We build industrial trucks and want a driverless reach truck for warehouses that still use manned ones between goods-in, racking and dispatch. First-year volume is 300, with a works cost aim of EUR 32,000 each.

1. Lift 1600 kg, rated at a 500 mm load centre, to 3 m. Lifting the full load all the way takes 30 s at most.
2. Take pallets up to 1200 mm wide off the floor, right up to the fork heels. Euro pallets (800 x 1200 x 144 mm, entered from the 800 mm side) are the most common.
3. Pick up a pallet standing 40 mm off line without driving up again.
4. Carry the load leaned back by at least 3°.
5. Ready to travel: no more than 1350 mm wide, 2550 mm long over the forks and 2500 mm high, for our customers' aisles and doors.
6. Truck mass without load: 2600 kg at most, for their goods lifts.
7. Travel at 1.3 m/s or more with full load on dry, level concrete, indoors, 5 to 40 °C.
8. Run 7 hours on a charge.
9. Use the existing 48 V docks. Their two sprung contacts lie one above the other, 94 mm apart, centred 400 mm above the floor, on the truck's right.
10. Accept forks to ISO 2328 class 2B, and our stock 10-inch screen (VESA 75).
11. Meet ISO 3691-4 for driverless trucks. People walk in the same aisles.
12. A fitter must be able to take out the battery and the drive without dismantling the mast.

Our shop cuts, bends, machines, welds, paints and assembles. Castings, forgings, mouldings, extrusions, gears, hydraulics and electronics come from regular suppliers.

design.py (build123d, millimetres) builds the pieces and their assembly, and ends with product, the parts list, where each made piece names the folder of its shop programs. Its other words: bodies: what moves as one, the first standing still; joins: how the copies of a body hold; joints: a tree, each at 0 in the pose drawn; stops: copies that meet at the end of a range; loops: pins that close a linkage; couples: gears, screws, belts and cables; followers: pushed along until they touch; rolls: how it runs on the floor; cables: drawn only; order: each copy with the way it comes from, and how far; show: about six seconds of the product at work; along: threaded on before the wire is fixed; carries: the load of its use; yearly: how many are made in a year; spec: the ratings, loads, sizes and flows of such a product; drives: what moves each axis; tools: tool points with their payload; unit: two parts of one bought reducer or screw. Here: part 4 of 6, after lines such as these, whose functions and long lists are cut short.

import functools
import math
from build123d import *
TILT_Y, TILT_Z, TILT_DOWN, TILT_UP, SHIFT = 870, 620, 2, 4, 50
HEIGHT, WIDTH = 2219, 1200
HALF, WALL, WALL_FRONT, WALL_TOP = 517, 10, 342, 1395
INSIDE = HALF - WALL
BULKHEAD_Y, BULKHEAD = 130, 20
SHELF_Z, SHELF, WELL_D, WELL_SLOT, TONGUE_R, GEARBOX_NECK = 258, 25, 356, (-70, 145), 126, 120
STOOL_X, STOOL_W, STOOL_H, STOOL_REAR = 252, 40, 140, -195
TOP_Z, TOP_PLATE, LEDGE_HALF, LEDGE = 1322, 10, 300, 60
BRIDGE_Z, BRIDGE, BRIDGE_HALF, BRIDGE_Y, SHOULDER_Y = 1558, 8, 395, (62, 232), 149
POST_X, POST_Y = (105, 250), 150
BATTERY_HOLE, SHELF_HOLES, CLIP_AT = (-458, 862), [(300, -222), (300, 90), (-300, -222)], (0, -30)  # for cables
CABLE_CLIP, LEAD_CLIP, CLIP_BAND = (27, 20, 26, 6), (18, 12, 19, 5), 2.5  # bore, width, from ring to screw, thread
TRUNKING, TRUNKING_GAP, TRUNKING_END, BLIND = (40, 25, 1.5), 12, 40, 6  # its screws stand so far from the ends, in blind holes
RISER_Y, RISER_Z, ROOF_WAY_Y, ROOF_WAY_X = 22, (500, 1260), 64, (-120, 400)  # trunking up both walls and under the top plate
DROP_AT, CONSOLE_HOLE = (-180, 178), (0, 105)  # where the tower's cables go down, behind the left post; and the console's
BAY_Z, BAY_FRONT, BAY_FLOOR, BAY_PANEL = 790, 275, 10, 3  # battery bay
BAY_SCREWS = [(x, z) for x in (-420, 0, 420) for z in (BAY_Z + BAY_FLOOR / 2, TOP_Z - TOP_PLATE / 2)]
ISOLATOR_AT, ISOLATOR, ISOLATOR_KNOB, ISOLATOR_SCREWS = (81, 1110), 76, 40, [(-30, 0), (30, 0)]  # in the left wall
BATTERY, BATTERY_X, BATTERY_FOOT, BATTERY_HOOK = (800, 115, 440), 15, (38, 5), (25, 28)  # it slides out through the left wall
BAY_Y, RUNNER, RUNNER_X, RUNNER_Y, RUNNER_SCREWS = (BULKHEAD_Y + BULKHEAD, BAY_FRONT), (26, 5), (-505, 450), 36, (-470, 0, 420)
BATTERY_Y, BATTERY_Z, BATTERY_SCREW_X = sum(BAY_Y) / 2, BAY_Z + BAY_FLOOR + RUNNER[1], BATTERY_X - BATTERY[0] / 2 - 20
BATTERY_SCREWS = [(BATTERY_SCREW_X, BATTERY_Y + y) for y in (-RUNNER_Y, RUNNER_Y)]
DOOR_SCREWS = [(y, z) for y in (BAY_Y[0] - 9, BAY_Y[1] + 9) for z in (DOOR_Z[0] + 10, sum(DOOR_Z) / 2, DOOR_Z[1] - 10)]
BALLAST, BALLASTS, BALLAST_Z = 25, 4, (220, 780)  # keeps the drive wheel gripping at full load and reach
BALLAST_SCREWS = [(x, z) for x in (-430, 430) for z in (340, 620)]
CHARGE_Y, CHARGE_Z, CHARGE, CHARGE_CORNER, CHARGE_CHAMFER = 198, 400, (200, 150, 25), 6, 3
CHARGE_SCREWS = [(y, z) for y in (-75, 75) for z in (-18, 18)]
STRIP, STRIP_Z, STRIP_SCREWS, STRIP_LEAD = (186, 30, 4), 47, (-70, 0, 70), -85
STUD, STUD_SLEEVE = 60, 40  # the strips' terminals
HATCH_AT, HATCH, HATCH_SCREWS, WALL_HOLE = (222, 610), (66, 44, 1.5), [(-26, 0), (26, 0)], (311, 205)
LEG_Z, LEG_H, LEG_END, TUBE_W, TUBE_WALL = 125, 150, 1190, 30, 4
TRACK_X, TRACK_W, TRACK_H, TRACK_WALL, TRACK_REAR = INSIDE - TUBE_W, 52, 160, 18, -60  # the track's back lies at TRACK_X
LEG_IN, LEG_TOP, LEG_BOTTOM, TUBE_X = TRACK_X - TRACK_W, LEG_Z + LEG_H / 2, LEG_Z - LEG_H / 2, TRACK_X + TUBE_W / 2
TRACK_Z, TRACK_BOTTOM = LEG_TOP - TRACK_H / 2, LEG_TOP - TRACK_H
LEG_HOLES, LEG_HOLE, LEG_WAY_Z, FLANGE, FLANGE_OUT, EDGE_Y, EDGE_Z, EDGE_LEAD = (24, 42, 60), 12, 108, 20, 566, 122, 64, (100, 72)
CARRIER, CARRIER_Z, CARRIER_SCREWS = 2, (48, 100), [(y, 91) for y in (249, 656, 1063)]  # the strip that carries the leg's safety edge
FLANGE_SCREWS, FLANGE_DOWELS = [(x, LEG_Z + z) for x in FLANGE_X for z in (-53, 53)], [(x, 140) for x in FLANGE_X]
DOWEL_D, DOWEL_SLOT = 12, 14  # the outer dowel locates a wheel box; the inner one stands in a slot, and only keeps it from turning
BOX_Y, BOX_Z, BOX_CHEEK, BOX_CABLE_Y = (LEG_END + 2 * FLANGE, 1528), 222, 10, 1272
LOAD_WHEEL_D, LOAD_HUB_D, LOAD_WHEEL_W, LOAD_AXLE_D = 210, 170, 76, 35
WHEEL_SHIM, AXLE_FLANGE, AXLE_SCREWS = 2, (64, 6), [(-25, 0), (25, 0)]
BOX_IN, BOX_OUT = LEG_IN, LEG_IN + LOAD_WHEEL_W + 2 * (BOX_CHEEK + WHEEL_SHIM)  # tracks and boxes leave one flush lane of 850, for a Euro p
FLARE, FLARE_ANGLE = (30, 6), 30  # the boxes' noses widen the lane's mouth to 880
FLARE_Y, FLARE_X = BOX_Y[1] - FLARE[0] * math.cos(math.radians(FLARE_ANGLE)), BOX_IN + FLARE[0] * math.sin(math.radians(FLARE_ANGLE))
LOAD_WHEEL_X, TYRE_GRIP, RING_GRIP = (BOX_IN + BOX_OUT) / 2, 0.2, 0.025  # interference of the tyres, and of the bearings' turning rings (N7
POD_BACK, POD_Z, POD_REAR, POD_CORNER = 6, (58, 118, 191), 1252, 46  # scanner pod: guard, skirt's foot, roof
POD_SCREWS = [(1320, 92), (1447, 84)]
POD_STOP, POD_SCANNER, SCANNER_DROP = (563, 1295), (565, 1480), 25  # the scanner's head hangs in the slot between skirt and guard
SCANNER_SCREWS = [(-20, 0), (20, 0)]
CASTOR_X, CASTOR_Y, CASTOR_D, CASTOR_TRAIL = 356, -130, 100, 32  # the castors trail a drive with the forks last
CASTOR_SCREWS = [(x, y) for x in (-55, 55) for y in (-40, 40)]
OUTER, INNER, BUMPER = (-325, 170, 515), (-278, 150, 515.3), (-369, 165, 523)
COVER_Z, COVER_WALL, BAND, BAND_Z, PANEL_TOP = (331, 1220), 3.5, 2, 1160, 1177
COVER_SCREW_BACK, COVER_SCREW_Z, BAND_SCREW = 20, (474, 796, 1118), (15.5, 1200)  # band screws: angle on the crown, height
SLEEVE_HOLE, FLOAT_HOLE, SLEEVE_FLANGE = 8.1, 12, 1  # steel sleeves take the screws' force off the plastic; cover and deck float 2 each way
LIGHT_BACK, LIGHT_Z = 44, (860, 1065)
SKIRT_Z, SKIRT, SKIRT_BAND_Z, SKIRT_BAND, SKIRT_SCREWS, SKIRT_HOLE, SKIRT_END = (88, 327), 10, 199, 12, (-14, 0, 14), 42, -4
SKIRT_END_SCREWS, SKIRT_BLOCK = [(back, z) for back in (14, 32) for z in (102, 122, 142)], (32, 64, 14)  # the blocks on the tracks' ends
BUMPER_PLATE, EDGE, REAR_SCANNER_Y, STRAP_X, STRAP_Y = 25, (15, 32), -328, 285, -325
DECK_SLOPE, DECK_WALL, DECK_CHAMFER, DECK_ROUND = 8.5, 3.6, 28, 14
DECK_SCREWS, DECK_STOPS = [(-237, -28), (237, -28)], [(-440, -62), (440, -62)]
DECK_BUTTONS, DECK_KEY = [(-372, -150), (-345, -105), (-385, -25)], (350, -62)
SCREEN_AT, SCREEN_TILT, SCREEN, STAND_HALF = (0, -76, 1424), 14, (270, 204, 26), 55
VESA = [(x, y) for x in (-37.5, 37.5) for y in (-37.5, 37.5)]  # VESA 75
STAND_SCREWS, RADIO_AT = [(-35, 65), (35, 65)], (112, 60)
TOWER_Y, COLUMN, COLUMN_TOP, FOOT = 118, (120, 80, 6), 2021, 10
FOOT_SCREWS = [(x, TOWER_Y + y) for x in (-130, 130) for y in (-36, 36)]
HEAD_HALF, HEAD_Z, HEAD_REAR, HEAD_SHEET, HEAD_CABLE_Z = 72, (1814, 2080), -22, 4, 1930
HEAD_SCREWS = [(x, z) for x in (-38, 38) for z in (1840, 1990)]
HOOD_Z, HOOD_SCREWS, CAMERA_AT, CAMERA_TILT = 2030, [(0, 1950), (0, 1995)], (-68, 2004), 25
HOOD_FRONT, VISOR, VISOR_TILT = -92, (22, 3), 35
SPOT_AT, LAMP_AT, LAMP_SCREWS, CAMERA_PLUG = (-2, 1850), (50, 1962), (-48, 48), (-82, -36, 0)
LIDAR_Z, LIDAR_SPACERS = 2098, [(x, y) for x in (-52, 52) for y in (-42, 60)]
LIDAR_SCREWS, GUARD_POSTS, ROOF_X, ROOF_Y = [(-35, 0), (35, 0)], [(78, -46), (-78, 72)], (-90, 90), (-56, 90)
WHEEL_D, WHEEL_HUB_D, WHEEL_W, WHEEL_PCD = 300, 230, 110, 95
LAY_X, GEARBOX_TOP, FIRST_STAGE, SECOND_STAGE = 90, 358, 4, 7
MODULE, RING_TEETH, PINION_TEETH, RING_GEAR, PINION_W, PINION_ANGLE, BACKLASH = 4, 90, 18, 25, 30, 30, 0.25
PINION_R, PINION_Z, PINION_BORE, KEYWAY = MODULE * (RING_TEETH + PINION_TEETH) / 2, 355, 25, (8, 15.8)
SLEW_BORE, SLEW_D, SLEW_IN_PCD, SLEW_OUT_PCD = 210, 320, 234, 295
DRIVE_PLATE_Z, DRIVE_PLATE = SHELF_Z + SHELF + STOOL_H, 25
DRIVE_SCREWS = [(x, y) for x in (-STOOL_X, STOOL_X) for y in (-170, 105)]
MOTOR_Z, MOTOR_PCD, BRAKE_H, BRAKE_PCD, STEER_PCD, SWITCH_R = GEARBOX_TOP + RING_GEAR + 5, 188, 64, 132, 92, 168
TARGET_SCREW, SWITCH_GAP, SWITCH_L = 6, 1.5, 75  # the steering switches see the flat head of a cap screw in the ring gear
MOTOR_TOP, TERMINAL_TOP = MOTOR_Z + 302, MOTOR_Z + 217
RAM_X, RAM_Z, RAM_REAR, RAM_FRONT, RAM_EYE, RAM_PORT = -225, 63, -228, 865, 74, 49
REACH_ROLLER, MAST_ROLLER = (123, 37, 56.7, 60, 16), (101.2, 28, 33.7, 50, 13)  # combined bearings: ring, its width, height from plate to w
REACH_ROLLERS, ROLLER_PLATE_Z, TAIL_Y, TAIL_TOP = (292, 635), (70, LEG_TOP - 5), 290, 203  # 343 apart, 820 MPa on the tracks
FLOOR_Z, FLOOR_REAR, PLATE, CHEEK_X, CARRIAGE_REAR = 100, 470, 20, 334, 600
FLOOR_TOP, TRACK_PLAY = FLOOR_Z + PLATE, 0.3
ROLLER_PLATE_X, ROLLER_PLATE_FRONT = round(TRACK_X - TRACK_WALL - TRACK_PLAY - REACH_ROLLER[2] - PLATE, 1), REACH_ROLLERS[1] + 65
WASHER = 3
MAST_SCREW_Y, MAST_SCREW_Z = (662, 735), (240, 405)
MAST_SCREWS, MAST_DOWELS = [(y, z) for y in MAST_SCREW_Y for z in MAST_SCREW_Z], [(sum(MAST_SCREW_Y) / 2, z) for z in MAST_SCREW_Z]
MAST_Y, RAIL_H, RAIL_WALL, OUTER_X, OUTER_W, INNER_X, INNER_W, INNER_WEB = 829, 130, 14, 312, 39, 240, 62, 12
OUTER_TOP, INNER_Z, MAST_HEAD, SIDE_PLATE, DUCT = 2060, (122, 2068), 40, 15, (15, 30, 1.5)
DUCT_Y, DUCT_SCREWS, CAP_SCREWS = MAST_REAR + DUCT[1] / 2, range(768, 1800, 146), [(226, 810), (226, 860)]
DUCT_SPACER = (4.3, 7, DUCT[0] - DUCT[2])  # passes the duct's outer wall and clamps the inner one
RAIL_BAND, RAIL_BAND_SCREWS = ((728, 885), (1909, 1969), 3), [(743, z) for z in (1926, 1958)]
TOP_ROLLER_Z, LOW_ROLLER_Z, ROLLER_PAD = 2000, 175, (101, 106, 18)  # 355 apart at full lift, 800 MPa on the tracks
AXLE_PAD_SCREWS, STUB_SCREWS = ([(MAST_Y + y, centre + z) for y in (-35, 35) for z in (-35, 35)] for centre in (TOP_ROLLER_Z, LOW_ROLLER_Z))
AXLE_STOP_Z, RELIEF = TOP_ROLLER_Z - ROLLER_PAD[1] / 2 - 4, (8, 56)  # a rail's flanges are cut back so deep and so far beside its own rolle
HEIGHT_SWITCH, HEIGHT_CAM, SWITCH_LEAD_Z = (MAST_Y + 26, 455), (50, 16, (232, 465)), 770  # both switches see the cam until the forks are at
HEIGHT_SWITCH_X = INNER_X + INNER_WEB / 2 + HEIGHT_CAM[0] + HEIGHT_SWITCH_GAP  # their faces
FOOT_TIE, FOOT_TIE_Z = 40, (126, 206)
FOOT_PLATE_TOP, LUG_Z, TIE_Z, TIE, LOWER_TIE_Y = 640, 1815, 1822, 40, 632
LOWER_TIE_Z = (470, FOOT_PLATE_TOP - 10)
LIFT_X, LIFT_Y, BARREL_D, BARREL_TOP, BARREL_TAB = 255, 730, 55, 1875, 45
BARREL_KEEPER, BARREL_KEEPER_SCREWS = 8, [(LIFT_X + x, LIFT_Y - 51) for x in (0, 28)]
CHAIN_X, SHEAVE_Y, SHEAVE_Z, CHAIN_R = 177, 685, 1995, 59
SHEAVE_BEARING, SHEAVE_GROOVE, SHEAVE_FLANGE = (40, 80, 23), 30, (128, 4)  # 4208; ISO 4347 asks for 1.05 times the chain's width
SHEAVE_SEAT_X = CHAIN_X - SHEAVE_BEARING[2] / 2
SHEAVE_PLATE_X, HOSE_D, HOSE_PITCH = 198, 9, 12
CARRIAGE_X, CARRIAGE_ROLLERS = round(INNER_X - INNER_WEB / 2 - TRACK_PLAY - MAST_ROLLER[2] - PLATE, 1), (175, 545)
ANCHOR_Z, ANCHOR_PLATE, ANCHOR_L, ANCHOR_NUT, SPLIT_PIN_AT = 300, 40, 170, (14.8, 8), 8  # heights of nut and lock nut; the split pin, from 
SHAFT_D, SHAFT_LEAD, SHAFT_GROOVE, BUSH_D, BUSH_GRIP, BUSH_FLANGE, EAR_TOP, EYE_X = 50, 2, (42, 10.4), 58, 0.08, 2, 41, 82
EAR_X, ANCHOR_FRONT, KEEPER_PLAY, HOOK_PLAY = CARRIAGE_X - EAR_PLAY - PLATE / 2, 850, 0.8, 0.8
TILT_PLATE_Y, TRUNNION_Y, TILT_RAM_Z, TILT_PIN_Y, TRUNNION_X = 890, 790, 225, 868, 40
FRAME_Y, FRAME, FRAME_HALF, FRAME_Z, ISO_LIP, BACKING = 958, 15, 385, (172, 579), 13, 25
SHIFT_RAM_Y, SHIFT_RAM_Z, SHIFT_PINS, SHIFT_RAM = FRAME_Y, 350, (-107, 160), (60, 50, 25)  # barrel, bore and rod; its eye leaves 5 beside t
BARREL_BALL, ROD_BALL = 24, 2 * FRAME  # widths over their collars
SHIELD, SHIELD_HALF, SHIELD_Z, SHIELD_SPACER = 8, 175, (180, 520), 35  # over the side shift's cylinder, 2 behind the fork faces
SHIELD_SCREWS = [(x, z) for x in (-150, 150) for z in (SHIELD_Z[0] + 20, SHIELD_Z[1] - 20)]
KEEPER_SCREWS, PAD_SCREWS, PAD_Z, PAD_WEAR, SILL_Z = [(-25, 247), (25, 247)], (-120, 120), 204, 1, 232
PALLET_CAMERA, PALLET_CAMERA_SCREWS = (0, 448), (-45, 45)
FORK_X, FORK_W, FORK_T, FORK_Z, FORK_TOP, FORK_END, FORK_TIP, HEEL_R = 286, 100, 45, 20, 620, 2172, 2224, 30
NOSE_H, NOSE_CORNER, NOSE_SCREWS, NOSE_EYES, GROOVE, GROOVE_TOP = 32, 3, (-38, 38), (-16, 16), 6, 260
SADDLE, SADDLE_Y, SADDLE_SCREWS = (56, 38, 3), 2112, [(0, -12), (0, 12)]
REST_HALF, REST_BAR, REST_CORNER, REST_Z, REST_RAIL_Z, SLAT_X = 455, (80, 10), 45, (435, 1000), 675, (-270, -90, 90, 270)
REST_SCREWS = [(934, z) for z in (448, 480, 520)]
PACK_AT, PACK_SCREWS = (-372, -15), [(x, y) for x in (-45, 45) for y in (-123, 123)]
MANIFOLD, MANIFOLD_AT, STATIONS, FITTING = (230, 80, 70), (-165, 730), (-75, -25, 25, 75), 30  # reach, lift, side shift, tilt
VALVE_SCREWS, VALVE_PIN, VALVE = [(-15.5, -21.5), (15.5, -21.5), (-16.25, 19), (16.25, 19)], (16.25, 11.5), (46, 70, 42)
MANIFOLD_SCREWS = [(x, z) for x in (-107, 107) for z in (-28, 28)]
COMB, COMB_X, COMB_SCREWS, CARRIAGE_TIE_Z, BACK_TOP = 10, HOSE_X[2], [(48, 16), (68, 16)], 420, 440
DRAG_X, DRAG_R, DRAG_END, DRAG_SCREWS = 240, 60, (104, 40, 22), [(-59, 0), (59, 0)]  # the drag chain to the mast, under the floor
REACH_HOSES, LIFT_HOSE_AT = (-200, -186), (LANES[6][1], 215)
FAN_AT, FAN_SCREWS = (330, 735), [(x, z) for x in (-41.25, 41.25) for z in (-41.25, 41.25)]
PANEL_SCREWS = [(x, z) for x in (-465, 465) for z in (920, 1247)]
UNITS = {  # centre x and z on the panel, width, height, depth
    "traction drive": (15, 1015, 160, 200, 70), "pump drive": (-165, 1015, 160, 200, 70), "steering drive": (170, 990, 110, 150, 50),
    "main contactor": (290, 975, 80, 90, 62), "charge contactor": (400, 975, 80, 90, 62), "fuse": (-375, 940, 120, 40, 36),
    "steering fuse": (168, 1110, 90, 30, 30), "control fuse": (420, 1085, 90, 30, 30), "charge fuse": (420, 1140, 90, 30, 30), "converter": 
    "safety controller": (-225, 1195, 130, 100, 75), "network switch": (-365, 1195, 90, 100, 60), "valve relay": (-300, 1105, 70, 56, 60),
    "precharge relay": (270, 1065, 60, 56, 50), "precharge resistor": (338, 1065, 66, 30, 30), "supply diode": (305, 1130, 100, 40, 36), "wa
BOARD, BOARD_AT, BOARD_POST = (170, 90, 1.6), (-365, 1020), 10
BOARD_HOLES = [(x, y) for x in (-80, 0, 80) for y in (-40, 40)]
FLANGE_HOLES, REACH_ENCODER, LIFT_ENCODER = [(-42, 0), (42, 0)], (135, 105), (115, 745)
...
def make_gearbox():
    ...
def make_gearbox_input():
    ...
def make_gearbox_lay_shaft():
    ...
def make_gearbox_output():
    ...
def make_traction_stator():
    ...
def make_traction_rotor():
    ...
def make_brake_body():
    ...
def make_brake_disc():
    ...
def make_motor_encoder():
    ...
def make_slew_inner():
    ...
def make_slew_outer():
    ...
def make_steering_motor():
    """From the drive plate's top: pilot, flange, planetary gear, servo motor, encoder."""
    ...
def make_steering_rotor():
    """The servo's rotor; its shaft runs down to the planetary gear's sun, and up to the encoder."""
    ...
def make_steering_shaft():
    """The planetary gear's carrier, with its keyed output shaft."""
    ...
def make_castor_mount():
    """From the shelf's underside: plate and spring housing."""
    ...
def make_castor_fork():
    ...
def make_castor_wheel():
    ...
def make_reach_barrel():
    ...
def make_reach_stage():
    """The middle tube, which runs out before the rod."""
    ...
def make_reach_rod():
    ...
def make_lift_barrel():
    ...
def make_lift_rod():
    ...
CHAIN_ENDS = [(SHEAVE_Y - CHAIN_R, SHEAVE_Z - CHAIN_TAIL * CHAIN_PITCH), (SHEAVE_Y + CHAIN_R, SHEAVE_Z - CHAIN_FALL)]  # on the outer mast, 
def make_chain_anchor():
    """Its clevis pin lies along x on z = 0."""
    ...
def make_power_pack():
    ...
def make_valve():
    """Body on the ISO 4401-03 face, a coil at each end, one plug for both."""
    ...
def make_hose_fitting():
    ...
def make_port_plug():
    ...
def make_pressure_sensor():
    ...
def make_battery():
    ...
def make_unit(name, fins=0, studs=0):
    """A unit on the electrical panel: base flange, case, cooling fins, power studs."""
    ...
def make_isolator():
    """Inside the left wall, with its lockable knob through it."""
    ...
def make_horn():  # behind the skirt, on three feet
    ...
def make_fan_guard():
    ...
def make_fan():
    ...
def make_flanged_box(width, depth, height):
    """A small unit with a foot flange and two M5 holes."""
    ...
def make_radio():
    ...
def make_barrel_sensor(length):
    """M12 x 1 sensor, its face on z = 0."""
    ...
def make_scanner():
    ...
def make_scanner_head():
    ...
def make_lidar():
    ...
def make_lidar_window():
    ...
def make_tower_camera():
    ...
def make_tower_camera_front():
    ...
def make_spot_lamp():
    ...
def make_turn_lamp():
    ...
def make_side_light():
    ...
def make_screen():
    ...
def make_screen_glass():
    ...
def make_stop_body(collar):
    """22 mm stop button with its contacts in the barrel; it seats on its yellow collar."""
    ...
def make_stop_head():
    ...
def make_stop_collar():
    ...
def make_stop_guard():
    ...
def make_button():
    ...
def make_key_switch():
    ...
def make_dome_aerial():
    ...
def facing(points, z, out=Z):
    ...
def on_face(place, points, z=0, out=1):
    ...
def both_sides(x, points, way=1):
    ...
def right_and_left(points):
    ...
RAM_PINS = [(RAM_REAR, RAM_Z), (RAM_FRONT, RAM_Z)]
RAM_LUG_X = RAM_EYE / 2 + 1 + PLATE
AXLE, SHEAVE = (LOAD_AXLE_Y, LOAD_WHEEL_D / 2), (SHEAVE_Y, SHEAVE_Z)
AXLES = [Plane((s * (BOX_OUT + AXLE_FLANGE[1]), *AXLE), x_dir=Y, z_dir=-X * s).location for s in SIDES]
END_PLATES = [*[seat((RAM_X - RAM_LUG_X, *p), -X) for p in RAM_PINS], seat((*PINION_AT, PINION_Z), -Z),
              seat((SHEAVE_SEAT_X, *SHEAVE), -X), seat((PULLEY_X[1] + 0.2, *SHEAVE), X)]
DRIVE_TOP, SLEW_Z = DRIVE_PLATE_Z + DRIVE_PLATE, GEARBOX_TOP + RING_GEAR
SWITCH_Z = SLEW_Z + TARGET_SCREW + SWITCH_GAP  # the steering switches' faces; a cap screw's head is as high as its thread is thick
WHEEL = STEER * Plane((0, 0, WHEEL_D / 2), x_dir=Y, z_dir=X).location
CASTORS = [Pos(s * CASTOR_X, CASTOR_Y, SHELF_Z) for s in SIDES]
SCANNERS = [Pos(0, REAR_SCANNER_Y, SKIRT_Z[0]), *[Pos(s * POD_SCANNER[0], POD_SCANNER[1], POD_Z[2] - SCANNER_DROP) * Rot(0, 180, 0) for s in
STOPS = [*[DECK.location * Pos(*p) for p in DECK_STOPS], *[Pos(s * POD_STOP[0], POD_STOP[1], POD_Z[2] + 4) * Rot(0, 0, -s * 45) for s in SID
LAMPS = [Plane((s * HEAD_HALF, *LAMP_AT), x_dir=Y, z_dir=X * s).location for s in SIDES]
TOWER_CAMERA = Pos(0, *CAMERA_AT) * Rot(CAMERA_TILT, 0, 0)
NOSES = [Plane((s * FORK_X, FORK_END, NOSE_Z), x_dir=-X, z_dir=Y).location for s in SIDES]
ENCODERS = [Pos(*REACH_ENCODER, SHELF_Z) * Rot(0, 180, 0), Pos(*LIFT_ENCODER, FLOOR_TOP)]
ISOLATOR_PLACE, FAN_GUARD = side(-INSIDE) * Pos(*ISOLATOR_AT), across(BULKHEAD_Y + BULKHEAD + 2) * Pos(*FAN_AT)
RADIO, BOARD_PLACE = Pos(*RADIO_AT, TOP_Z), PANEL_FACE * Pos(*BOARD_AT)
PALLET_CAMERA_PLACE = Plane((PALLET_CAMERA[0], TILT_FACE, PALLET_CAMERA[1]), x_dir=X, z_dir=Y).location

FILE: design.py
SENSOR_BOXES = [across(LOWER_TIE_Y) * Pos(*MAST_BOX), Plane((FORK_BOX[0], TILT_FACE, FORK_BOX[1]), x_dir=X, z_dir=Y).location]
COMBS = [*[Pos(COMB_X, RISE_Y, z + COMB) * Rot(180, 0, 0) for z in (BACK_TOP, TIE_Z + TIE)], Pos(COMB_X, FALL_Y, CARRIAGE_TIE_Z + PLATE), Pos(COMB_X, RISE_Y, LOWER_TIE_Z[1])]
SADDLES = [Plane((s * (FORK_X - FORK_W / 2 + SADDLE[2]), SADDLE_Y, NOSE_Z - GROOVE), x_dir=Y, z_dir=-X * s).location for s in SIDES]
CLIPS = [clip for clips in LEAD_CLIPS.values() for clip in clips]
BOX_FACES = [seat((x, BOX_Y[0], z), Y) for x, z in right_and_left(FLANGE_SCREWS)]
GROMMETS = {  # hole, wall, what their beads catch on, their places
    "Leg": (LEG_HOLE, TUBE_WALL, "Leg tube", facing([(s * TUBE_X, y) for y in LEG_HOLES for s in SIDES], LEG_TOP)), "Edge": (10, TUBE_WALL, "Leg tube", outward(INSIDE, *EDGE_LEAD)),
    "Top": (36, TOP_PLATE, "Top plate", facing([DROP_AT, CONSOLE_HOLE], TOP_Z)), "Shelf": (28, SHELF, "Shelf", facing(SHELF_HOLES, SHELF_Z + SHELF)),
    "Battery": (70, BULKHEAD, "Bulkhead", on_face(across(BULKHEAD_Y + BULKHEAD), [BATTERY_HOLE], 0, -1)),
    "Hose": (28, PLATE, "Carriage back", on_face(across(CARRIAGE_REAR), [LIFT_HOSE_AT])),
    "Pod": (26, BOX_CHEEK + POD_BACK, "Box cheek", outward(BOX_OUT + POD_BACK, BOX_CABLE_Y, LEG_WAY_Z)), "Tower": (44, BRIDGE + FOOT, "Tower foot", facing([(0, TOWER_Y)], BRIDGE_Z - BRIDGE, -Z)),
    "Column": (36, HEAD_SHEET + COLUMN[2], "Column", on_face(across(COLUMN_REAR), [(0, HEAD_CABLE_Z)], HEAD_SHEET)), "Head": (18, HEAD_SHEET, "Head roof", [level(HEAD_Z[1] + HEAD_SHEET)])}
STUDS = on_face(CHARGE_PLACE, [(STRIP_LEAD, s * STRIP_Z) for s in SIDES], CHARGE[2], -1)
VALVES = [MANIFOLD_PLACE * Pos(x, 0, MANIFOLD[2]) for x in STATIONS]
HATCH_PLACE = side(HALF) * Pos(*HATCH_AT)
SLEEVES = {"Cover": COVER_WALL, "Band": COVER_WALL + BAND, "Deck": DECK_WALL, "Comb": COMB}  # one under each such screw
CAP, BUTTON, SUNK, GRUB = "ISO4762", "ISO7380", "ISO10642", "ISO4026"
SCREWS = {
    "Castor screw": (CAP, 10, 30, [p for place in CASTORS for p in on_face(place, CASTOR_SCREWS, -10, -1)]),
    "Ballast screw": (CAP, 16, 120, on_face(across(BULKHEAD_Y + BULKHEAD + BALLAST * BALLASTS), BALLAST_SCREWS, 0, -1)),
    "Battery screw": (CAP, 10, 20, facing(BATTERY_SCREWS, BATTERY_Z + BATTERY_FOOT[1])),
    "Runner screw": (SUNK, 5, 12, facing([(x, y) for x in RUNNER_SCREWS for _, y in BATTERY_SCREWS], BATTERY_Z - 0.5)),
    "Door screw": (BUTTON, 5, 10, on_face(side(-HALF), DOOR_SCREWS, -BAY_PANEL, -1)),
    "Trunking screw": (BUTTON, 4, 6, both_sides(INSIDE - TRUNKING[2], RISER_SCREWS, -1) + facing(ROOF_WAY_SCREWS, TOP_Z - TOP_PLATE - TRUNKING[2], -Z)),
    "Lead clip screw": (BUTTON, LEAD_CLIP[3], 8, [clip * Pos(LEAD_CLIP[2], 0, CLIP_BAND) for clip in CLIPS]),
    "Carrier screw": (BUTTON, 4, 8, both_sides(INSIDE + CARRIER, CARRIER_SCREWS)),
    "Skirt end screw": (BUTTON, 5, 20, [p.location for p in SKIRT_END_SEATS]),
    "Bay screw": (BUTTON, 5, 12, on_face(across(BAY_FRONT + BAY_PANEL), BAY_SCREWS, 0, -1)),
    "Charge block screw": (SUNK, 6, 35, on_face(CHARGE_PLACE, CHARGE_SCREWS, CHARGE[2])),
    "Charge strip screw": (SUNK, 5, 16, on_face(CHARGE_PLACE, [(x, s * STRIP_Z) for s in SIDES for x in STRIP_SCREWS], CHARGE[2] + STRIP[2])),
    "Box screw": (CAP, 16, 45, [p * level(WASHER) for p in BOX_FACES]),
    "End screw": (CAP, 12, 25, [p * Pos(0, 0, 6) for p in END_PLATES[:4]]),
    "Pulley screw": (CAP, 12, 110, [END_PLATES[4] * Pos(0, 0, 6)]),
    "Load axle screw": (CAP, 6, 16, [p for place in AXLES for p in on_face(place, AXLE_SCREWS, 0, -1)]),
    "Pod screw": (CAP, 8, 16, both_sides(BOX_OUT + POD_BACK, POD_SCREWS)),
    "Rear scanner screw": (CAP, 5, 35, on_face(SCANNERS[0], SCANNER_SCREWS, -BUMPER_PLATE, -1)),
    "Leg scanner screw": (BUTTON, 5, 40, [p for place in SCANNERS[1:] for p in on_face(place, SCANNER_SCREWS, -SCANNER_DROP - 4, -1)]),
    "Skirt screw": (CAP, 12, 30, [p.location for p in SKIRT_SEATS[::2]]),
    "Horn screw": (BUTTON, 5, 20, [p.location for p in HORN_SEATS]),
    "Hatch screw": (BUTTON, 4, 8, on_face(HATCH_PLACE, HATCH_SCREWS, HATCH[2])),
    "Clip screw": (CAP, 6, 12, on_face(CLIP.location, [(CABLE_CLIP[2], 0)], CLIP_BAND)),
    "Drag screw": (CAP, 5, 10, [p for place in DRAG_ENDS for p in on_face(place, DRAG_SCREWS, 4)]),
    "Cover screw": (BUTTON, 6, 10, [p.offset(SLEEVE_FLANGE).location for p in COVER_SCREWS]),
    "Band screw": (BUTTON, 6, 12, [p.offset(SLEEVE_FLANGE).location for p in BAND_SCREWS]),
    "Deck screw": (BUTTON, 6, 12, on_face(DECK.location, DECK_SCREWS, SLEEVE_FLANGE)),
    "Stand screw": (CAP, 6, 12, facing(STAND_SCREWS, TOP_Z + 4)),
    "Screen screw": (CAP, 4, 10, on_face(SCREEN_FACE.location, VESA, -SCREEN[2] - 4, -1)),
    "Radio screw": (CAP, 5, 12, on_face(RADIO, FLANGE_HOLES, 3)),
    "Encoder screw": (CAP, 5, 12, [p for place in ENCODERS for p in on_face(place, FLANGE_HOLES, 3)]),
    "Sensor box screw": (CAP, 5, 12, [p for place in SENSOR_BOXES for p in on_face(place, FLANGE_HOLES, 3)]),
    "Barrel tab screw": (CAP, 10, 25, facing(right_and_left([(LIFT_X, LIFT_Y - BARREL_TAB)]), FLOOR_TOP + 8)),
    "Tower screw": (CAP, 8, 20, facing(FOOT_SCREWS, BRIDGE_Z + FOOT)),
    "Head screw": (CAP, 6, 10, on_face(across(COLUMN_REAR), HEAD_SCREWS, HEAD_SHEET)),
    "Hood screw": (BUTTON, 5, 16, both_sides(HEAD_HALF, HOOD_SCREWS)),
    "Spot screw": (BUTTON, 5, 12, both_sides(HEAD_HALF, [SPOT_AT])),
    "Tower camera screw": (BUTTON, 5, 12, both_sides(HEAD_HALF - HEAD_SHEET, [CAMERA_AT])),
    "Lamp screw": (BUTTON, 4, 8, [p for place in LAMPS for p in on_face(place, [(-6, z) for z in LAMP_SCREWS], 4)]),
    "Lidar screw": (CAP, 5, 12, facing(LIDAR_SCREWS, LIDAR_Z - 6, -Z)),
    "Lidar plate screw": (CAP, 4, 20, facing(LIDAR_SPACERS, LIDAR_Z)),
    "Post screw": (CAP, 5, 12, facing(GUARD_POSTS, HEAD_Z[1], -Z)),
    "Guard screw": (SUNK, 5, 12, facing(GUARD_POSTS, HEIGHT)),
    "Drive plate screw": (CAP, 16, 50, facing(DRIVE_SCREWS, DRIVE_TOP)),
    "Slew outer screw": (CAP, 12, 45, on_face(STEER, circle_of(SLEW_OUT_PCD, 12, 15), DRIVE_TOP)),
    "Slew inner screw": (CAP, 10, 80, on_face(STEER, circle_of(SLEW_IN_PCD, 8, 22.5), SLEW_Z + 35)),
    "Target screw": (CAP, TARGET_SCREW, 12, on_face(STEER, [(0, 2 - SWITCH_R)], SLEW_Z)),
    "Motor screw": (CAP, 8, 30, on_face(STEER, circle_of(MOTOR_PCD, 4, 45), MOTOR_Z + 14)),
    "Brake screw": (CAP, 6, 80, on_face(STEER, circle_of(BRAKE_PCD, 3, 90), MOTOR_TOP + BRAKE_H)),
    "Motor encoder screw": (CAP, 4, 10, on_face(STEER, [(-36, 0), (36, 0)], MOTOR_TOP + BRAKE_H + 3)),
    "Wheel screw": (CAP, 12, 35, on_face(WHEEL, circle_of(WHEEL_PCD, 5), -13, -1)),
    "Steering motor screw": (CAP, 8, 30, facing(circle_of(STEER_PCD, 4, PINION_ANGLE + 45, PINION_AT), DRIVE_TOP + 10)),
    "Pack screw": (CAP, 8, 20, facing(moved(PACK_SCREWS, PACK_AT), SHELF_Z + SHELF + 4)),
    "Manifold screw": (CAP, 6, 80, on_face(MANIFOLD_PLACE, MANIFOLD_SCREWS, MANIFOLD[2])),
    "Valve screw": (CAP, 5, 50, [p for place in VALVES for p in on_face(place, VALVE_SCREWS, VALVE[2])]),
    "Comb screw": (CAP, 6, 20, [p for place, face in zip(COMBS, (-1, -1, 1, 1)) for p in on_face(place, COMB_SCREWS, COMB * (face > 0) + face * SLEEVE_FLANGE, face)]),
    "Fan screw": (CAP, 4, 35, on_face(across(BULKHEAD_Y), moved(FAN_SCREWS, FAN_AT), 25)),
    "Fan guard screw": (BUTTON, 4, 8, on_face(FAN_GUARD, FAN_SCREWS, 0, -1)),
    "Isolator screw": (BUTTON, 5, 20, on_face(ISOLATOR_PLACE, ISOLATOR_SCREWS, -WALL, -1)),
    "Panel screw": (CAP, 8, 20, on_face(PANEL_FACE, PANEL_SCREWS)),
    "Unit screw": (CAP, 5, 10, on_face(PANEL_FACE, PANEL_UNIT_SCREWS, 4)),
    "Board screw": (CAP, 3, 6, on_face(BOARD_PLACE, BOARD_HOLES, BOARD_POST + BOARD[2])),
    "Mast screw": (CAP, 20, 45, both_sides(CHEEK_X + PLATE + WASHER, MAST_SCREWS)),
    "Axle screw": (CAP, 10, 30, both_sides(OUTER_X, AXLE_PAD_SCREWS)),
    "Axle stop screw": (CAP, 8, 20, both_sides(OUTER_X, [(MAST_Y, AXLE_STOP_Z)])),
    "Stub screw": (SUNK, 10, 30, both_sides(INNER_X - INNER_WEB / 2, STUB_SCREWS, -1)),
    "Rod screw": (CAP, 16, 70, facing(right_and_left([(LIFT_X, LIFT_Y)]), INNER_Z[1] + MAST_HEAD + 8)),
    "Cap screw": (CAP, 8, 20, facing(right_and_left(CAP_SCREWS), INNER_Z[1] + MAST_HEAD + 8)),
    "Duct screw": (BUTTON, 4, 20, both_sides(OUTER_X + DUCT[0], [(DUCT_Y, z) for z in DUCT_SCREWS])),
    "Rail band screw": (BUTTON, 6, 12, both_sides(OUTER_X + SIDE_PLATE + RAIL_BAND[2], RAIL_BAND_SCREWS)),
    "Barrel keeper screw": (CAP, 8, 20, facing(right_and_left(BARREL_KEEPER_SCREWS), TIE_Z + TIE + BARREL_KEEPER)),
    "Trunnion screw": (CAP, 12, 60, facing(TRUNNION_SCREWS, ANCHOR_Z + ANCHOR_PLATE)),
    "Shaft screw": (GRUB, 10, 20, facing(right_and_left([(EAR_X, TILT_Y)]), TILT_Z + EAR_TOP)),
    "Pad screw": (SUNK, 6, 20, [seat((x, BACKING_Y - PAD_WEAR, PAD_Z), Y) for x in PAD_SCREWS]),
    "Keeper screw": (CAP, 10, 70, [seat((x, FRAME_Y + KEEPER_PLAY + WALL, z), Y) for x, z in KEEPER_SCREWS]),
    "Barrel screw": (CAP, 16, 45, [seat((SHIFT_PINS[0], SHIFT_RAM_Y + BARREL_BALL / 2, SHIFT_RAM_Z), Y)]),
    "Rod eye screw": (CAP, 16, 55, [seat((SHIFT_PINS[1], SHIFT_RAM_Y + ROD_BALL / 2, SHIFT_RAM_Z), Y)]),
    "Shield screw": (SUNK, 8, 55, [seat((x, FRAME_Y + SHIELD_SPACER + SHIELD, z), Y) for x, z in SHIELD_SCREWS]),
    "Saddle screw": (SUNK, 4, 10, [p for place in SADDLES for p in on_face(place, SADDLE_SCREWS, SADDLE[2])]),
    "Pallet camera screw": (CAP, 5, 12, on_face(PALLET_CAMERA_PLACE, [(x, 0) for x in PALLET_CAMERA_SCREWS], 3)),
    "Nose screw": (SUNK, 8, 70, [p for place in NOSES for p in on_face(place, [(x, 5) for x in NOSE_SCREWS], FORK_TIP - FORK_END)]),
    "Backrest screw": (BUTTON, 10, 90, both_sides(REST_HALF, REST_SCREWS)),
}


def screws(name):
    standard, d, length, places = SCREWS[name]
    return at(places, make_screw(standard, d, length))


def sleeves(name):
    return at(SCREWS[f"{name} screw"][3], make_sleeve(SLEEVES[name]))


def grommets(name):
    hole, wall, _, places = GROMMETS[name]
    return at(places, make_grommet(hole, wall))


def at(places, piece):
    return [place * piece for place in places]


def lengthwise(x, y, z):
    """A section that runs along +y, its own y up."""
    return Plane((x, y, z), x_dir=-X, z_dir=Y).location


def roller_seats(x, points, travel, way=1):
    """Combined bearings on each side, their own x along their travel."""
    return [Plane((s * x, *p), x_dir=travel, z_dir=X * s * way).location for s in SIDES for p in points]

def upright_pair(x, z):
    """Mast rails at x, their own y toward the middle."""
    return [Plane((s * x, MAST_Y, z), x_dir=Y * s, z_dir=Z).location for s in SIDES]


ROLLERS = {  # the bearing, the plate's face under each, the body that carries them
    "Reach": (REACH_ROLLER, roller_seats(ROLLER_PLATE_X + PLATE, [(y, TRACK_Z) for y in REACH_ROLLERS], Y), "reach carriage"),
    "Top": (MAST_ROLLER, roller_seats(OUTER_X - RAIL_WALL - ROLLER_PAD[2], [(MAST_Y, TOP_ROLLER_Z)], Z, -1), "reach carriage"),
    "Low": (MAST_ROLLER, roller_seats(INNER_X + INNER_WEB / 2 + ROLLER_PAD[2], [(MAST_Y, LOW_ROLLER_Z)], Z), "inner mast"),
    "Carriage": (MAST_ROLLER, roller_seats(CARRIAGE_X + PLATE, [(MAST_Y, z) for z in CARRIAGE_ROLLERS], Z), "fork carriage")}


def rollers(name, make):
    roller, places, _ = ROLLERS[name]
    return at(places, make(roller))


if __name__ == "__main__":
    ram = lengthwise(RAM_X, RAM_REAR, RAM_Z)
    ram_lugs = [side(RAM_X + RAM_LUG_X - PLATE), side(RAM_X - RAM_LUG_X)]
    tilt_ram = lengthwise(0, TRUNNION_Y, TILT_RAM_Z)
    shift_ram = Plane((SHIFT_PINS[0], SHIFT_RAM_Y, SHIFT_RAM_Z), x_dir=Y, z_dir=X).location
    lift_rams = [Pos(s * LIFT_X, LIFT_Y, FLOOR_TOP) for s in SIDES]
    pinion = Pos(*PINION_AT) * Rot(0, 0, PINION_ANGLE)
    brake = STEER * Pos(0, 0, MOTOR_TOP)
    wheel_bearings = [*outward(LOAD_WHEEL_X - LOAD_WHEEL_W / 2, *AXLE), *outward(LOAD_WHEEL_X + LOAD_WHEEL_W / 2 - 17, *AXLE)]
    anchors = [(s * CHAIN_X, y, z) for y, z in CHAIN_ENDS for s in SIDES]
    anchor_faces = [(x, y, *faces) for (x, y, _), faces in zip(anchors, 2 * [(TIE_Z + TIE, TIE_Z)] + 2 * [(ANCHOR_Z + ANCHOR_PLATE, ANCHOR_Z)])]
    flares = [Pos(s * BOX_IN, FLARE_Y, POD_Z[0]) * Rot(0, 0, -s * FLARE_ANGLE) * Pos(s * FLARE[1] / 2, FLARE[0] / 2) for s in SIDES]
    skirt_blocks = [flank(s, *[sum(v) / len(v) for v in zip(*SKIRT_END_SCREWS)], SKIRT_BAND + SKIRT + SKIRT_BLOCK[2], OUTER).location for s in SIDES]
    key = DECK.location * Pos(*DECK_KEY)
    on_panel = lambda name, **kind: PANEL_FACE * Pos(*UNITS[name][:2]) * make_unit(name, **kind)
    ducts = [(s * (OUTER_X + DUCT[0] / 2), DUCT_Y) for s in SIDES]
    buttons = [DECK.location * Pos(*p) for p in DECK_BUTTONS]
    assembly = Compound(children=[
        across(BULKHEAD_Y + BULKHEAD) * make_bulkhead(),  # Bulkhead-1
        side(INSIDE) * make_right_wall(),  # Right wall-1
        side(-HALF) * make_left_wall(),  # Left wall-1
        HATCH_PLACE * make_hatch(),  # Hatch-1
        level(SHELF_Z) * make_shelf(),  # Shelf-1
        *at([lengthwise(s * STOOL_X, STOOL_REAR, DRIVE_PLATE_Z - STOOL_H / 2) for s in SIDES], make_stool()),  # Stool
        *at(ram_lugs, make_ram_anchor()),  # Ram anchor
        Location() * make_tray(),  # Tray-1
        *at(DRAG_ENDS, make_drag_end()),  # Drag chain end
        CLIP.location * make_cable_clip(*CABLE_CLIP),  # Cable clip-1
        *at(CLIPS, make_cable_clip(*LEAD_CLIP)),  # Lead clip
        *at([Plane((s * INSIDE, RISER_Y, RISER_Z[0]), x_dir=-Y * s, z_dir=-X * s).location for s in SIDES], make_trunking(RISER_Z, [z for _, z in RISER_SCREWS])),  # Wall trunking
        Plane((ROOF_WAY_X[0], ROOF_WAY_Y, TOP_Z - TOP_PLATE), x_dir=Y, z_dir=-Z).location * make_trunking(ROOF_WAY_X, [x for x, _ in ROOF_WAY_SCREWS]),  # Roof trunking-1
        Location() * make_top_plate(),  # Top plate-1
        Location() * make_bridge(),  # Bridge-1
        *at(across_pair(POST_Y, WALL), make_post()),  # Post
        Location() * make_cover_hoop(),  # Cover hoop-1
        *at([flank(s, COVER_SCREW_BACK, 0, COVER_WALL + 6).location for s in SIDES], make_cover_strip()),  # Cover strip
        level(BAY_Z) * make_bay_floor(),  # Bay floor-1
        *at([level(BAY_Z + BAY_FLOOR, 0, y) for _, y in BATTERY_SCREWS], make_battery_runner()),  # Battery runner
        *at(facing(BATTERY_SCREWS, BAY_Z + BAY_FLOOR), make_ring(10.5, 16, RUNNER[1])),  # Runner sleeve
        across(BATTERY_Y + PLATE / 2) * make_battery_hook(),  # Battery hook-1
        side(-HALF - BAY_PANEL) * make_battery_door(),  # Battery door-1
        across(BAY_FRONT + BAY_PANEL) * make_bay_panel(),  # Bay panel-1
        *at([across(BULKHEAD_Y + BULKHEAD + BALLAST * (k + 1)) for k in range(BALLASTS)], make_ballast()),  # Ballast plate
        *at([Plane((s * TRACK_X, TRACK_REAR, TRACK_Z), x_dir=-Z * s, z_dir=Y).location for s in SIDES], make_leg_track()),  # Leg track
        *at([lengthwise(s * TUBE_X, 0, LEG_Z) for s in SIDES], make_leg_tube()),  # Leg tube
        *at(across_pair(LEG_END + FLANGE, FLANGE), make_leg_flange()),  # Leg flange
        *at(skirt_blocks, make_skirt_block()),  # Skirt block
        *at(side_pair(INSIDE, CARRIER), make_edge_carrier()),  # Edge carrier
        *at([Plane((s * (INSIDE + CARRIER), EDGE_Y, EDGE_Z), x_dir=X * s, z_dir=Y).location for s in SIDES], make_leg_edge()),  # Leg edge
        *at(across_pair(BOX_Y[0], FLANGE), make_box_back()),  # Box back
        *at(side_pair(BOX_OUT - BOX_CHEEK, BOX_CHEEK), make_box_cheek()),  # Box cheek
        *at(side_pair(BOX_IN, BOX_CHEEK), make_lane_cheek()),  # Lane cheek
        *at(flares, make_box_flare()),  # Box flare
        *at(BOX_FACES, make_ring(17, 30, WASHER)),  # Box washer
        *at([seat((x, LEG_END, z), Y) for x, z in right_and_left(FLANGE_DOWELS)], make_dowel(DOWEL_D, 2 * FLANGE)),  # Box dowel
        *at(level_pair(BOX_Z, WALL), make_box_top()),  # Box top
        *at(outward(LOAD_WHEEL_X, *AXLE), make_load_hub()),  # Load hub
        *at(outward(LOAD_WHEEL_X, *AXLE), make_tyre(LOAD_HUB_D - TYRE_GRIP, LOAD_WHEEL_D, LOAD_WHEEL_W)),  # Load tyre
        *at(outward(LOAD_WHEEL_X, *AXLE), make_load_spacer()),  # Load spacer
        *at(wheel_bearings, make_bearing_ring(LOAD_AXLE_D, 72, 17, True)),  # Wheel bearing inner
        *at(wheel_bearings, make_bearing_ring(LOAD_AXLE_D, 72, 17, False)),  # Wheel bearing outer
        *at(outward(BOX_IN + BOX_CHEEK, *AXLE) + outward(LOAD_WHEEL_X + LOAD_WHEEL_W / 2, *AXLE), make_ring(LOAD_AXLE_D + 0.1, 45, WHEEL_SHIM)),  # Wheel shim
        *at(AXLES, make_load_axle()),  # Load axle
        *at(END_PLATES, make_end_plate()),  # End plate
        *at(side_pair(BOX_OUT, POD_BACK), make_pod_back()),  # Pod back
        *at(level_pair(POD_Z[2], 4), make_pod_roof()),  # Pod roof
        *at(level_pair(POD_Z[1], POD_Z[2] - POD_Z[1]), make_pod_skirt()),  # Pod skirt
        *at(level_pair(POD_Z[0], 8), make_pod_guard()),  # Pod guard
        *at(CASTORS, make_castor_mount()),  # Castor mount
        *at(CASTORS, make_castor_fork()),  # Castor fork
        *at(outward(CASTOR_X, CASTOR_Y + CASTOR_TRAIL, CASTOR_D / 2), make_castor_wheel()),  # Castor wheel
        Location() * make_skirt(),  # Skirt-1
        Location() * make_skirt_band(),  # Skirt band-1
        level(SKIRT_Z[0] - BUMPER_PLATE) * make_bumper_plate(),  # Bumper plate-1
        level(SKIRT_Z[0] - EDGE[1]) * make_rear_edge(),  # Rear edge-1
        level(SKIRT_Z[0]) * make_scanner_guard(),  # Scanner guard-1
        level(SKIRT_Z[0] + 98) * make_scanner_roof(),  # Scanner roof-1
        *at(SCANNERS, make_scanner()),  # Scanner
        *at(SCANNERS, make_scanner_head()),  # Scanner head
        *at([p * level(-SCANNER_DROP) for p in SCANNERS[1:]], make_scanner_spacer()),  # Scanner spacer
        Location() * make_horn(),  # Horn-1
        Location() * make_cover(),  # Cover-1
        Location() * make_band(),  # Band-1
        Location() * make_deck(),  # Deck-1
        Location() * make_deck_seal(),  # Deck seal-1
        *sleeves("Cover"),  # Cover sleeve
        *sleeves("Deck"),  # Deck sleeve
        *sleeves("Band"),  # Band sleeve
        *at([flank(s, LIGHT_BACK, sum(LIGHT_Z) / 2).location for s in SIDES], make_side_light()),  # Side light
        *at(STOPS, make_stop_body(8)),  # Stop button
        *at(STOPS, make_stop_head()),  # Stop head
        *at(STOPS[:2], make_stop_collar()),  # Stop collar
        *at(STOPS[2:], make_stop_guard()),  # Stop guard
        key * Rot(0, 0, 45) * make_key_switch(),  # Key switch-1
        *at([p * Pos(0, 0, -wall - 6) for p, wall in zip([*STOPS, *[p.location for p in SLOPE], key], 2 * [DECK_WALL] + 2 * [4] + 2 * [BRIDGE] + [DECK_WALL])], make_ring(22, 29, 6)),  # Panel nut
        *at(buttons, make_button()),  # Button
        *at([p * Pos(0, 0, -DECK_WALL - 4) for p in buttons], make_nut(16, 19, 4)),  # Button nut
        *at([p.location for p in SLOPE], make_dome_aerial()),  # Dome aerial
        Location() * make_screen_stand(),  # Screen stand-1
        SCREEN_FACE.location * make_screen(),  # Screen-1
        SCREEN_FACE.location * make_screen_glass(),  # Screen glass-1
        RADIO * make_radio(),  # Radio-1
        CHARGE_PLACE * make_charge_block(),  # Charge block-1
        *at([CHARGE_PLACE * Pos(0, s * STRIP_Z, CHARGE[2]) for s in SIDES], make_charge_strip()),  # Charge strip
        *at(STUDS, make_ring(0, 8, STUD)),  # Charge stud
        *at(STUDS, make_ring(8.2, 12.8, STUD_SLEEVE)),  # Stud sleeve
        *at([p * Pos(0, 0, STUD_SLEEVE + z) for z in (0, 8.8) for p in STUDS], make_nut(8, 13, 6.8)),  # Stud nut
        *at([p * Pos(0, 0, STUD_SLEEVE + 6.8) for p in STUDS], make_ring(8.4, 16, 2)),  # Cable lug
        level(BATTERY_Z, BATTERY_X, BATTERY_Y) * make_battery(),  # Battery-1
        level(BRIDGE_Z) * make_tower_foot(),  # Tower foot-1
        level(BRIDGE_Z + FOOT, 0, TOWER_Y) * make_column(),  # Column-1
        level(COLUMN_TOP, 0, TOWER_Y) * make_column_cap(),  # Column cap-1
        *at(across_pair(TOWER_Y + 4, 8), make_gusset()),  # Gusset
        Location() * make_head_bracket(),  # Head bracket-1
        level(HEAD_Z[1]) * make_head_roof(),  # Head roof-1
        *at(facing(LIDAR_SPACERS, HEAD_Z[1] + HEAD_SHEET), make_ring(4.3, 10, 8)),  # Lidar spacer
        level(LIDAR_Z - 6) * make_lidar_plate(),  # Lidar plate-1
        level(LIDAR_Z) * make_lidar(),  # Lidar-1
        level(LIDAR_Z) * make_lidar_window(),  # Lidar window-1
        *at(facing(GUARD_POSTS, HEAD_Z[1] + HEAD_SHEET), make_guard_post()),  # Guard post
        level(HEIGHT - HEAD_SHEET) * make_lidar_guard(),  # Lidar guard-1
        Location() * make_camera_hood(),  # Camera hood-1
        Pos(0, HOOD_FRONT, HOOD_Z - VISOR[1] / 2) * Rot(-VISOR_TILT, 0, 0) * make_hood_visor(),  # Hood visor-1
        *at(both_sides(HEAD_HALF - HEAD_SHEET - 3, HOOD_SCREWS, -1), make_stiff_nut(5, 8, 4.7, 1.5)),  # Hood nut
        TOWER_CAMERA * make_tower_camera(),  # Tower camera-1
        TOWER_CAMERA * make_tower_camera_front(),  # Tower camera front-1
        Pos(0, *SPOT_AT) * make_spot_lamp(),  # Spot lamp-1
        *at(LAMPS, make_turn_lamp()),  # Turn lamp
        level(DRIVE_PLATE_Z) * make_drive_plate(),  # Drive plate-1
        STEER * level(SLEW_Z) * make_slew_outer(),  # Slewing ring outer-1
        STEER * level(SLEW_Z) * make_slew_inner(),  # Slewing ring inner-1
        STEER * level(GEARBOX_TOP) * make_ring_gear(),  # Ring gear-1
        STEER * make_gearbox(),  # Gearbox-1
        STEER * make_gearbox_input(),  # Gearbox input-1
        STEER * Pos(LAY_X, 0) * make_gearbox_lay_shaft(),  # Gearbox lay shaft-1
        WHEEL * level(-10) * make_gearbox_output(),  # Gearbox output-1
        WHEEL * make_drive_hub(),  # Drive hub-1
        WHEEL * make_tyre(WHEEL_HUB_D - TYRE_GRIP, WHEEL_D, WHEEL_W),  # Drive tyre-1
        STEER * make_traction_stator(),  # Traction stator-1
        STEER * make_traction_rotor(),  # Traction rotor-1
        brake * make_brake_body(),  # Brake-1
        brake * make_brake_disc(),  # Brake disc-1
        brake * level(BRAKE_H) * make_motor_encoder(),  # Motor encoder-1
        pinion * level(DRIVE_TOP) * make_steering_motor(),  # Steering motor-1
        pinion * level(DRIVE_TOP) * make_steering_rotor(),  # Steering rotor-1
        pinion * level(DRIVE_TOP) * make_steering_shaft(),  # Steering shaft-1
        pinion * level(PINION_Z) * make_pinion(),  # Pinion-1
        *at(facing(SWITCHES, SWITCH_Z), make_barrel_sensor(SWITCH_L)),  # Steering switch
        level(SHELF_Z + SHELF, *PACK_AT) * make_power_pack(),  # Power pack-1
        MANIFOLD_PLACE * make_manifold(),  # Manifold-1
        VALVES[1] * make_valve(),  # Load valve-1
        *at(VALVES[:1] + VALVES[2:], make_valve()),  # Direction valve
        *at([MANIFOLD_PLACE * seat(*port) for port in PORTS], make_hose_fitting()),  # Hose fitting
        MANIFOLD_PLACE * seat(*SENSOR_PORT) * make_pressure_sensor(),  # Pressure sensor-1
        *at([MANIFOLD_PLACE * seat(*end) for end in PLUGGED], make_port_plug()),  # Port plug
        *at(COMBS, make_hose_comb()),  # Hose comb
        *sleeves("Comb"),  # Comb sleeve
        across(BULKHEAD_Y) * Pos(*FAN_AT) * make_fan(),  # Fan-1
        FAN_GUARD * make_fan_guard(),  # Fan guard-1
        across(BULKHEAD_Y) * make_panel(),  # Panel-1
        on_panel("traction drive", fins=9, studs=5),  # Traction drive-1
        on_panel("pump drive", fins=9, studs=5),  # Pump drive-1
        on_panel("steering drive", fins=6, studs=3),  # Steering drive-1
        on_panel("main contactor", studs=2),  # Main contactor-1
        on_panel("charge contactor", studs=2),  # Charge contactor-1
        on_panel("fuse", studs=2),  # Fuse-1
        on_panel("steering fuse", studs=2),  # Steering fuse-1
        on_panel("control fuse", studs=2),  # Control fuse-1
        on_panel("charge fuse", studs=2),  # Charge fuse-1
        ISOLATOR_PLACE * make_isolator(),  # Isolator-1
        on_panel("converter", fins=10),  # Converter-1
        on_panel("computer", fins=14),  # Computer-1
        on_panel("safety controller"),  # Safety controller-1
        on_panel("network switch"),  # Network switch-1
        on_panel("valve relay"),  # Valve relay-1
        on_panel("precharge relay"),  # Precharge relay-1
        on_panel("precharge resistor", studs=2),  # Precharge resistor-1
        on_panel("supply diode", studs=3),  # Supply diode-1
        on_panel("wake fuse", studs=2),  # Wake fuse-1
        *at(on_face(BOARD_PLACE, BOARD_HOLES), make_standoff()),  # Standoff
        BOARD_PLACE * level(BOARD_POST) * make_valve_board(),  # Valve board-1
        *at(ENCODERS, make_flanged_box(66, 46, 72)),  # Wire encoder
        SENSOR_BOXES[0] * make_flanged_box(66, 46, 28),  # Sensor box-1
        SENSOR_BOXES[1] * make_flanged_box(66, 46, 28),  # Carriage module-1
        *at(outward(HEIGHT_SWITCH_X, *HEIGHT_SWITCH), make_barrel_sensor(30)),  # Height switch

        seat((OUTER_X + 38, *DOWN_SENSOR), -X) * make_barrel_sensor(38),  # Down sensor-1
        *at([*facing(SWITCHES, DRIVE_TOP), *outward(OUTER_X, *HEIGHT_SWITCH), seat((OUTER_X + PLATE, *DOWN_SENSOR), X)], make_nut(12, 17, 4)),  # Lock nut
        *grommets("Leg"),  # Leg grommet
        *grommets("Edge"),  # Edge grommet
        *grommets("Top"),  # Top grommet
        *grommets("Shelf"),  # Shelf grommet
        *grommets("Battery"),  # Battery grommet
        *grommets("Hose"),  # Hose grommet
        *grommets("Pod"),  # Pod grommet
        *grommets("Tower"),  # Tower grommet
        *grommets("Column"),  # Column grommet
        *grommets("Head"),  # Head grommet
        *at([lengthwise(s * TUBE_X, 0, LEG_Z) * Rot(0, 180, 0) for s in SIDES], make_leg_cap()),  # Leg cap
        *at([level(LUG_Z - 5, *p) for p in ducts], make_tube_plug(*DUCT)),  # Duct plug
        ram * make_reach_barrel(),  # Reach barrel-1
        ram * make_reach_stage(),  # Reach stage-1
        ram * make_reach_rod(),  # Reach rod-1
        *at([seat((RAM_X + RAM_LUG_X + 5, *p), -X) for p in RAM_PINS], make_ram_pin()),  # Ram pin
        level(FLOOR_Z) * make_carriage_floor(),  # Carriage floor-1
        *at(side_pair(ROLLER_PLATE_X, PLATE), make_roller_plate()),  # Roller plate
        *at(side_pair(CHEEK_X, PLATE), make_carriage_cheek()),  # Carriage cheek
        *at([lengthwise(s * (ROLLER_PLATE_X + CHEEK_X + PLATE) / 2, TAIL_Y, ROLLER_PLATE_Z[1] - PLATE / 2) for s in SIDES], make_roller_strap()),  # Roller strap
        DRAG_ENDS[1] * level(-WALL) * make_drag_bracket(),  # Drag bracket-1
        across(CARRIAGE_REAR + PLATE) * make_carriage_back(),  # Carriage back-1
        *at(ram_lugs, make_ram_lug()),  # Ram lug
        *rollers("Reach", make_roller_pin),  # Reach roller pin
        *rollers("Reach", make_roller),  # Reach roller
        *rollers("Reach", make_side_roller),  # Reach side roller
        *at(upright_pair(OUTER_X, FLOOR_TOP), make_outer_rail()),  # Outer rail
        *at(side_pair(OUTER_X, PLATE), make_mast_foot()),  # Mast foot
        across(LOWER_TIE_Y + PLATE) * make_lower_tie(),  # Lower tie-1
        *at(side_pair(OUTER_X, SIDE_PLATE), make_mast_lug()),  # Mast lug
        level(TIE_Z) * make_top_tie(),  # Top tie-1
        *at([level(FOOT_PLATE_TOP + 10, *p) * Rot(0, 0, turn) for p, turn in zip(ducts, (0, 180))], make_mast_duct()),  # Mast duct
        *at(both_sides(OUTER_X + DUCT[2], [(DUCT_Y, z) for z in DUCT_SCREWS]), make_ring(*DUCT_SPACER)),  # Duct spacer
        *at(side_pair(OUTER_X + SIDE_PLATE, RAIL_BAND[2]), make_rail_band()),  # Rail band
        *at([p * Pos(0, z) for p in side_pair(OUTER_X + PLATE, CHEEK_X - OUTER_X - PLATE) for z in MAST_SCREW_Z], make_mast_shim()),  # Mast shim
        *at(both_sides(CHEEK_X + PLATE, MAST_SCREWS), make_ring(21, 37, WASHER)),  # Mast washer
        *at(both_sides(CHEEK_X + PLATE, MAST_DOWELS, -1), make_dowel(16, 40)),  # Mast dowel
        *at(level_pair(TIE_Z + TIE, BARREL_KEEPER), make_barrel_keeper()),  # Barrel keeper
        *at(side_pair(OUTER_X - RAIL_WALL - ROLLER_PAD[2], ROLLER_PAD[2]), make_top_axle()),  # Top axle
        *rollers("Top", make_roller_pin),  # Top roller pin
        *rollers("Top", make_roller),  # Top roller
        *rollers("Top", make_side_roller),  # Top side roller
        *at(lift_rams, make_lift_barrel()),  # Lift barrel
        *at(lift_rams, make_lift_rod()),  # Lift rod
        *at(upright_pair(INNER_X, INNER_Z[0]), make_inner_rail()),  # Inner rail
        *at([level(z) for z in FOOT_TIE_Z], make_foot_tie()),  # Foot tie
        *at([level(HEIGHT_CAM[2][0], s * (INNER_X + (INNER_WEB + HEIGHT_CAM[0]) / 2), HEIGHT_SWITCH[0]) for s in SIDES], make_height_cam()),  # Height cam
        level(INNER_Z[1]) * make_mast_head(),  # Mast head-1
        *at(level_pair(INNER_Z[1] + MAST_HEAD, 8), make_head_cap()),  # Head cap
        *at(side_pair(INNER_X + INNER_WEB / 2, ROLLER_PAD[2]), make_mast_stub()),  # Mast stub
        *rollers("Low", make_roller_pin),  # Low roller pin
        *rollers("Low", make_roller),  # Low roller
        *rollers("Low", make_side_roller),  # Low side roller
        *at(side_pair(SHEAVE_PLATE_X, PLATE), make_sheave_plate()),  # Sheave plate
        *at(outward(SHEAVE_PLATE_X + PLATE, *SHEAVE, -1), make_sheave_pin()),  # Sheave pin
        *at(outward(CHAIN_X, *SHEAVE), make_sheave()),  # Sheave
        *at(outward(SHEAVE_SEAT_X, *SHEAVE), make_bearing_ring(*SHEAVE_BEARING, True)),  # Sheave bearing inner
        *at(outward(SHEAVE_SEAT_X, *SHEAVE), make_bearing_ring(*SHEAVE_BEARING, False)),  # Sheave bearing outer
        *at(outward(SHEAVE_SEAT_X - 2.55, *SHEAVE), make_circlip()),  # Circlip
        seat((-SHEAVE_SEAT_X, *SHEAVE), X) * make_pulley_sleeve(),  # Pulley sleeve-1
        seat((PULLEY_X[0], *SHEAVE), X) * make_hose_pulley(),  # Hose pulley-1
        *at([Pos(p) for p in anchors], make_chain_anchor()),  # Chain anchor
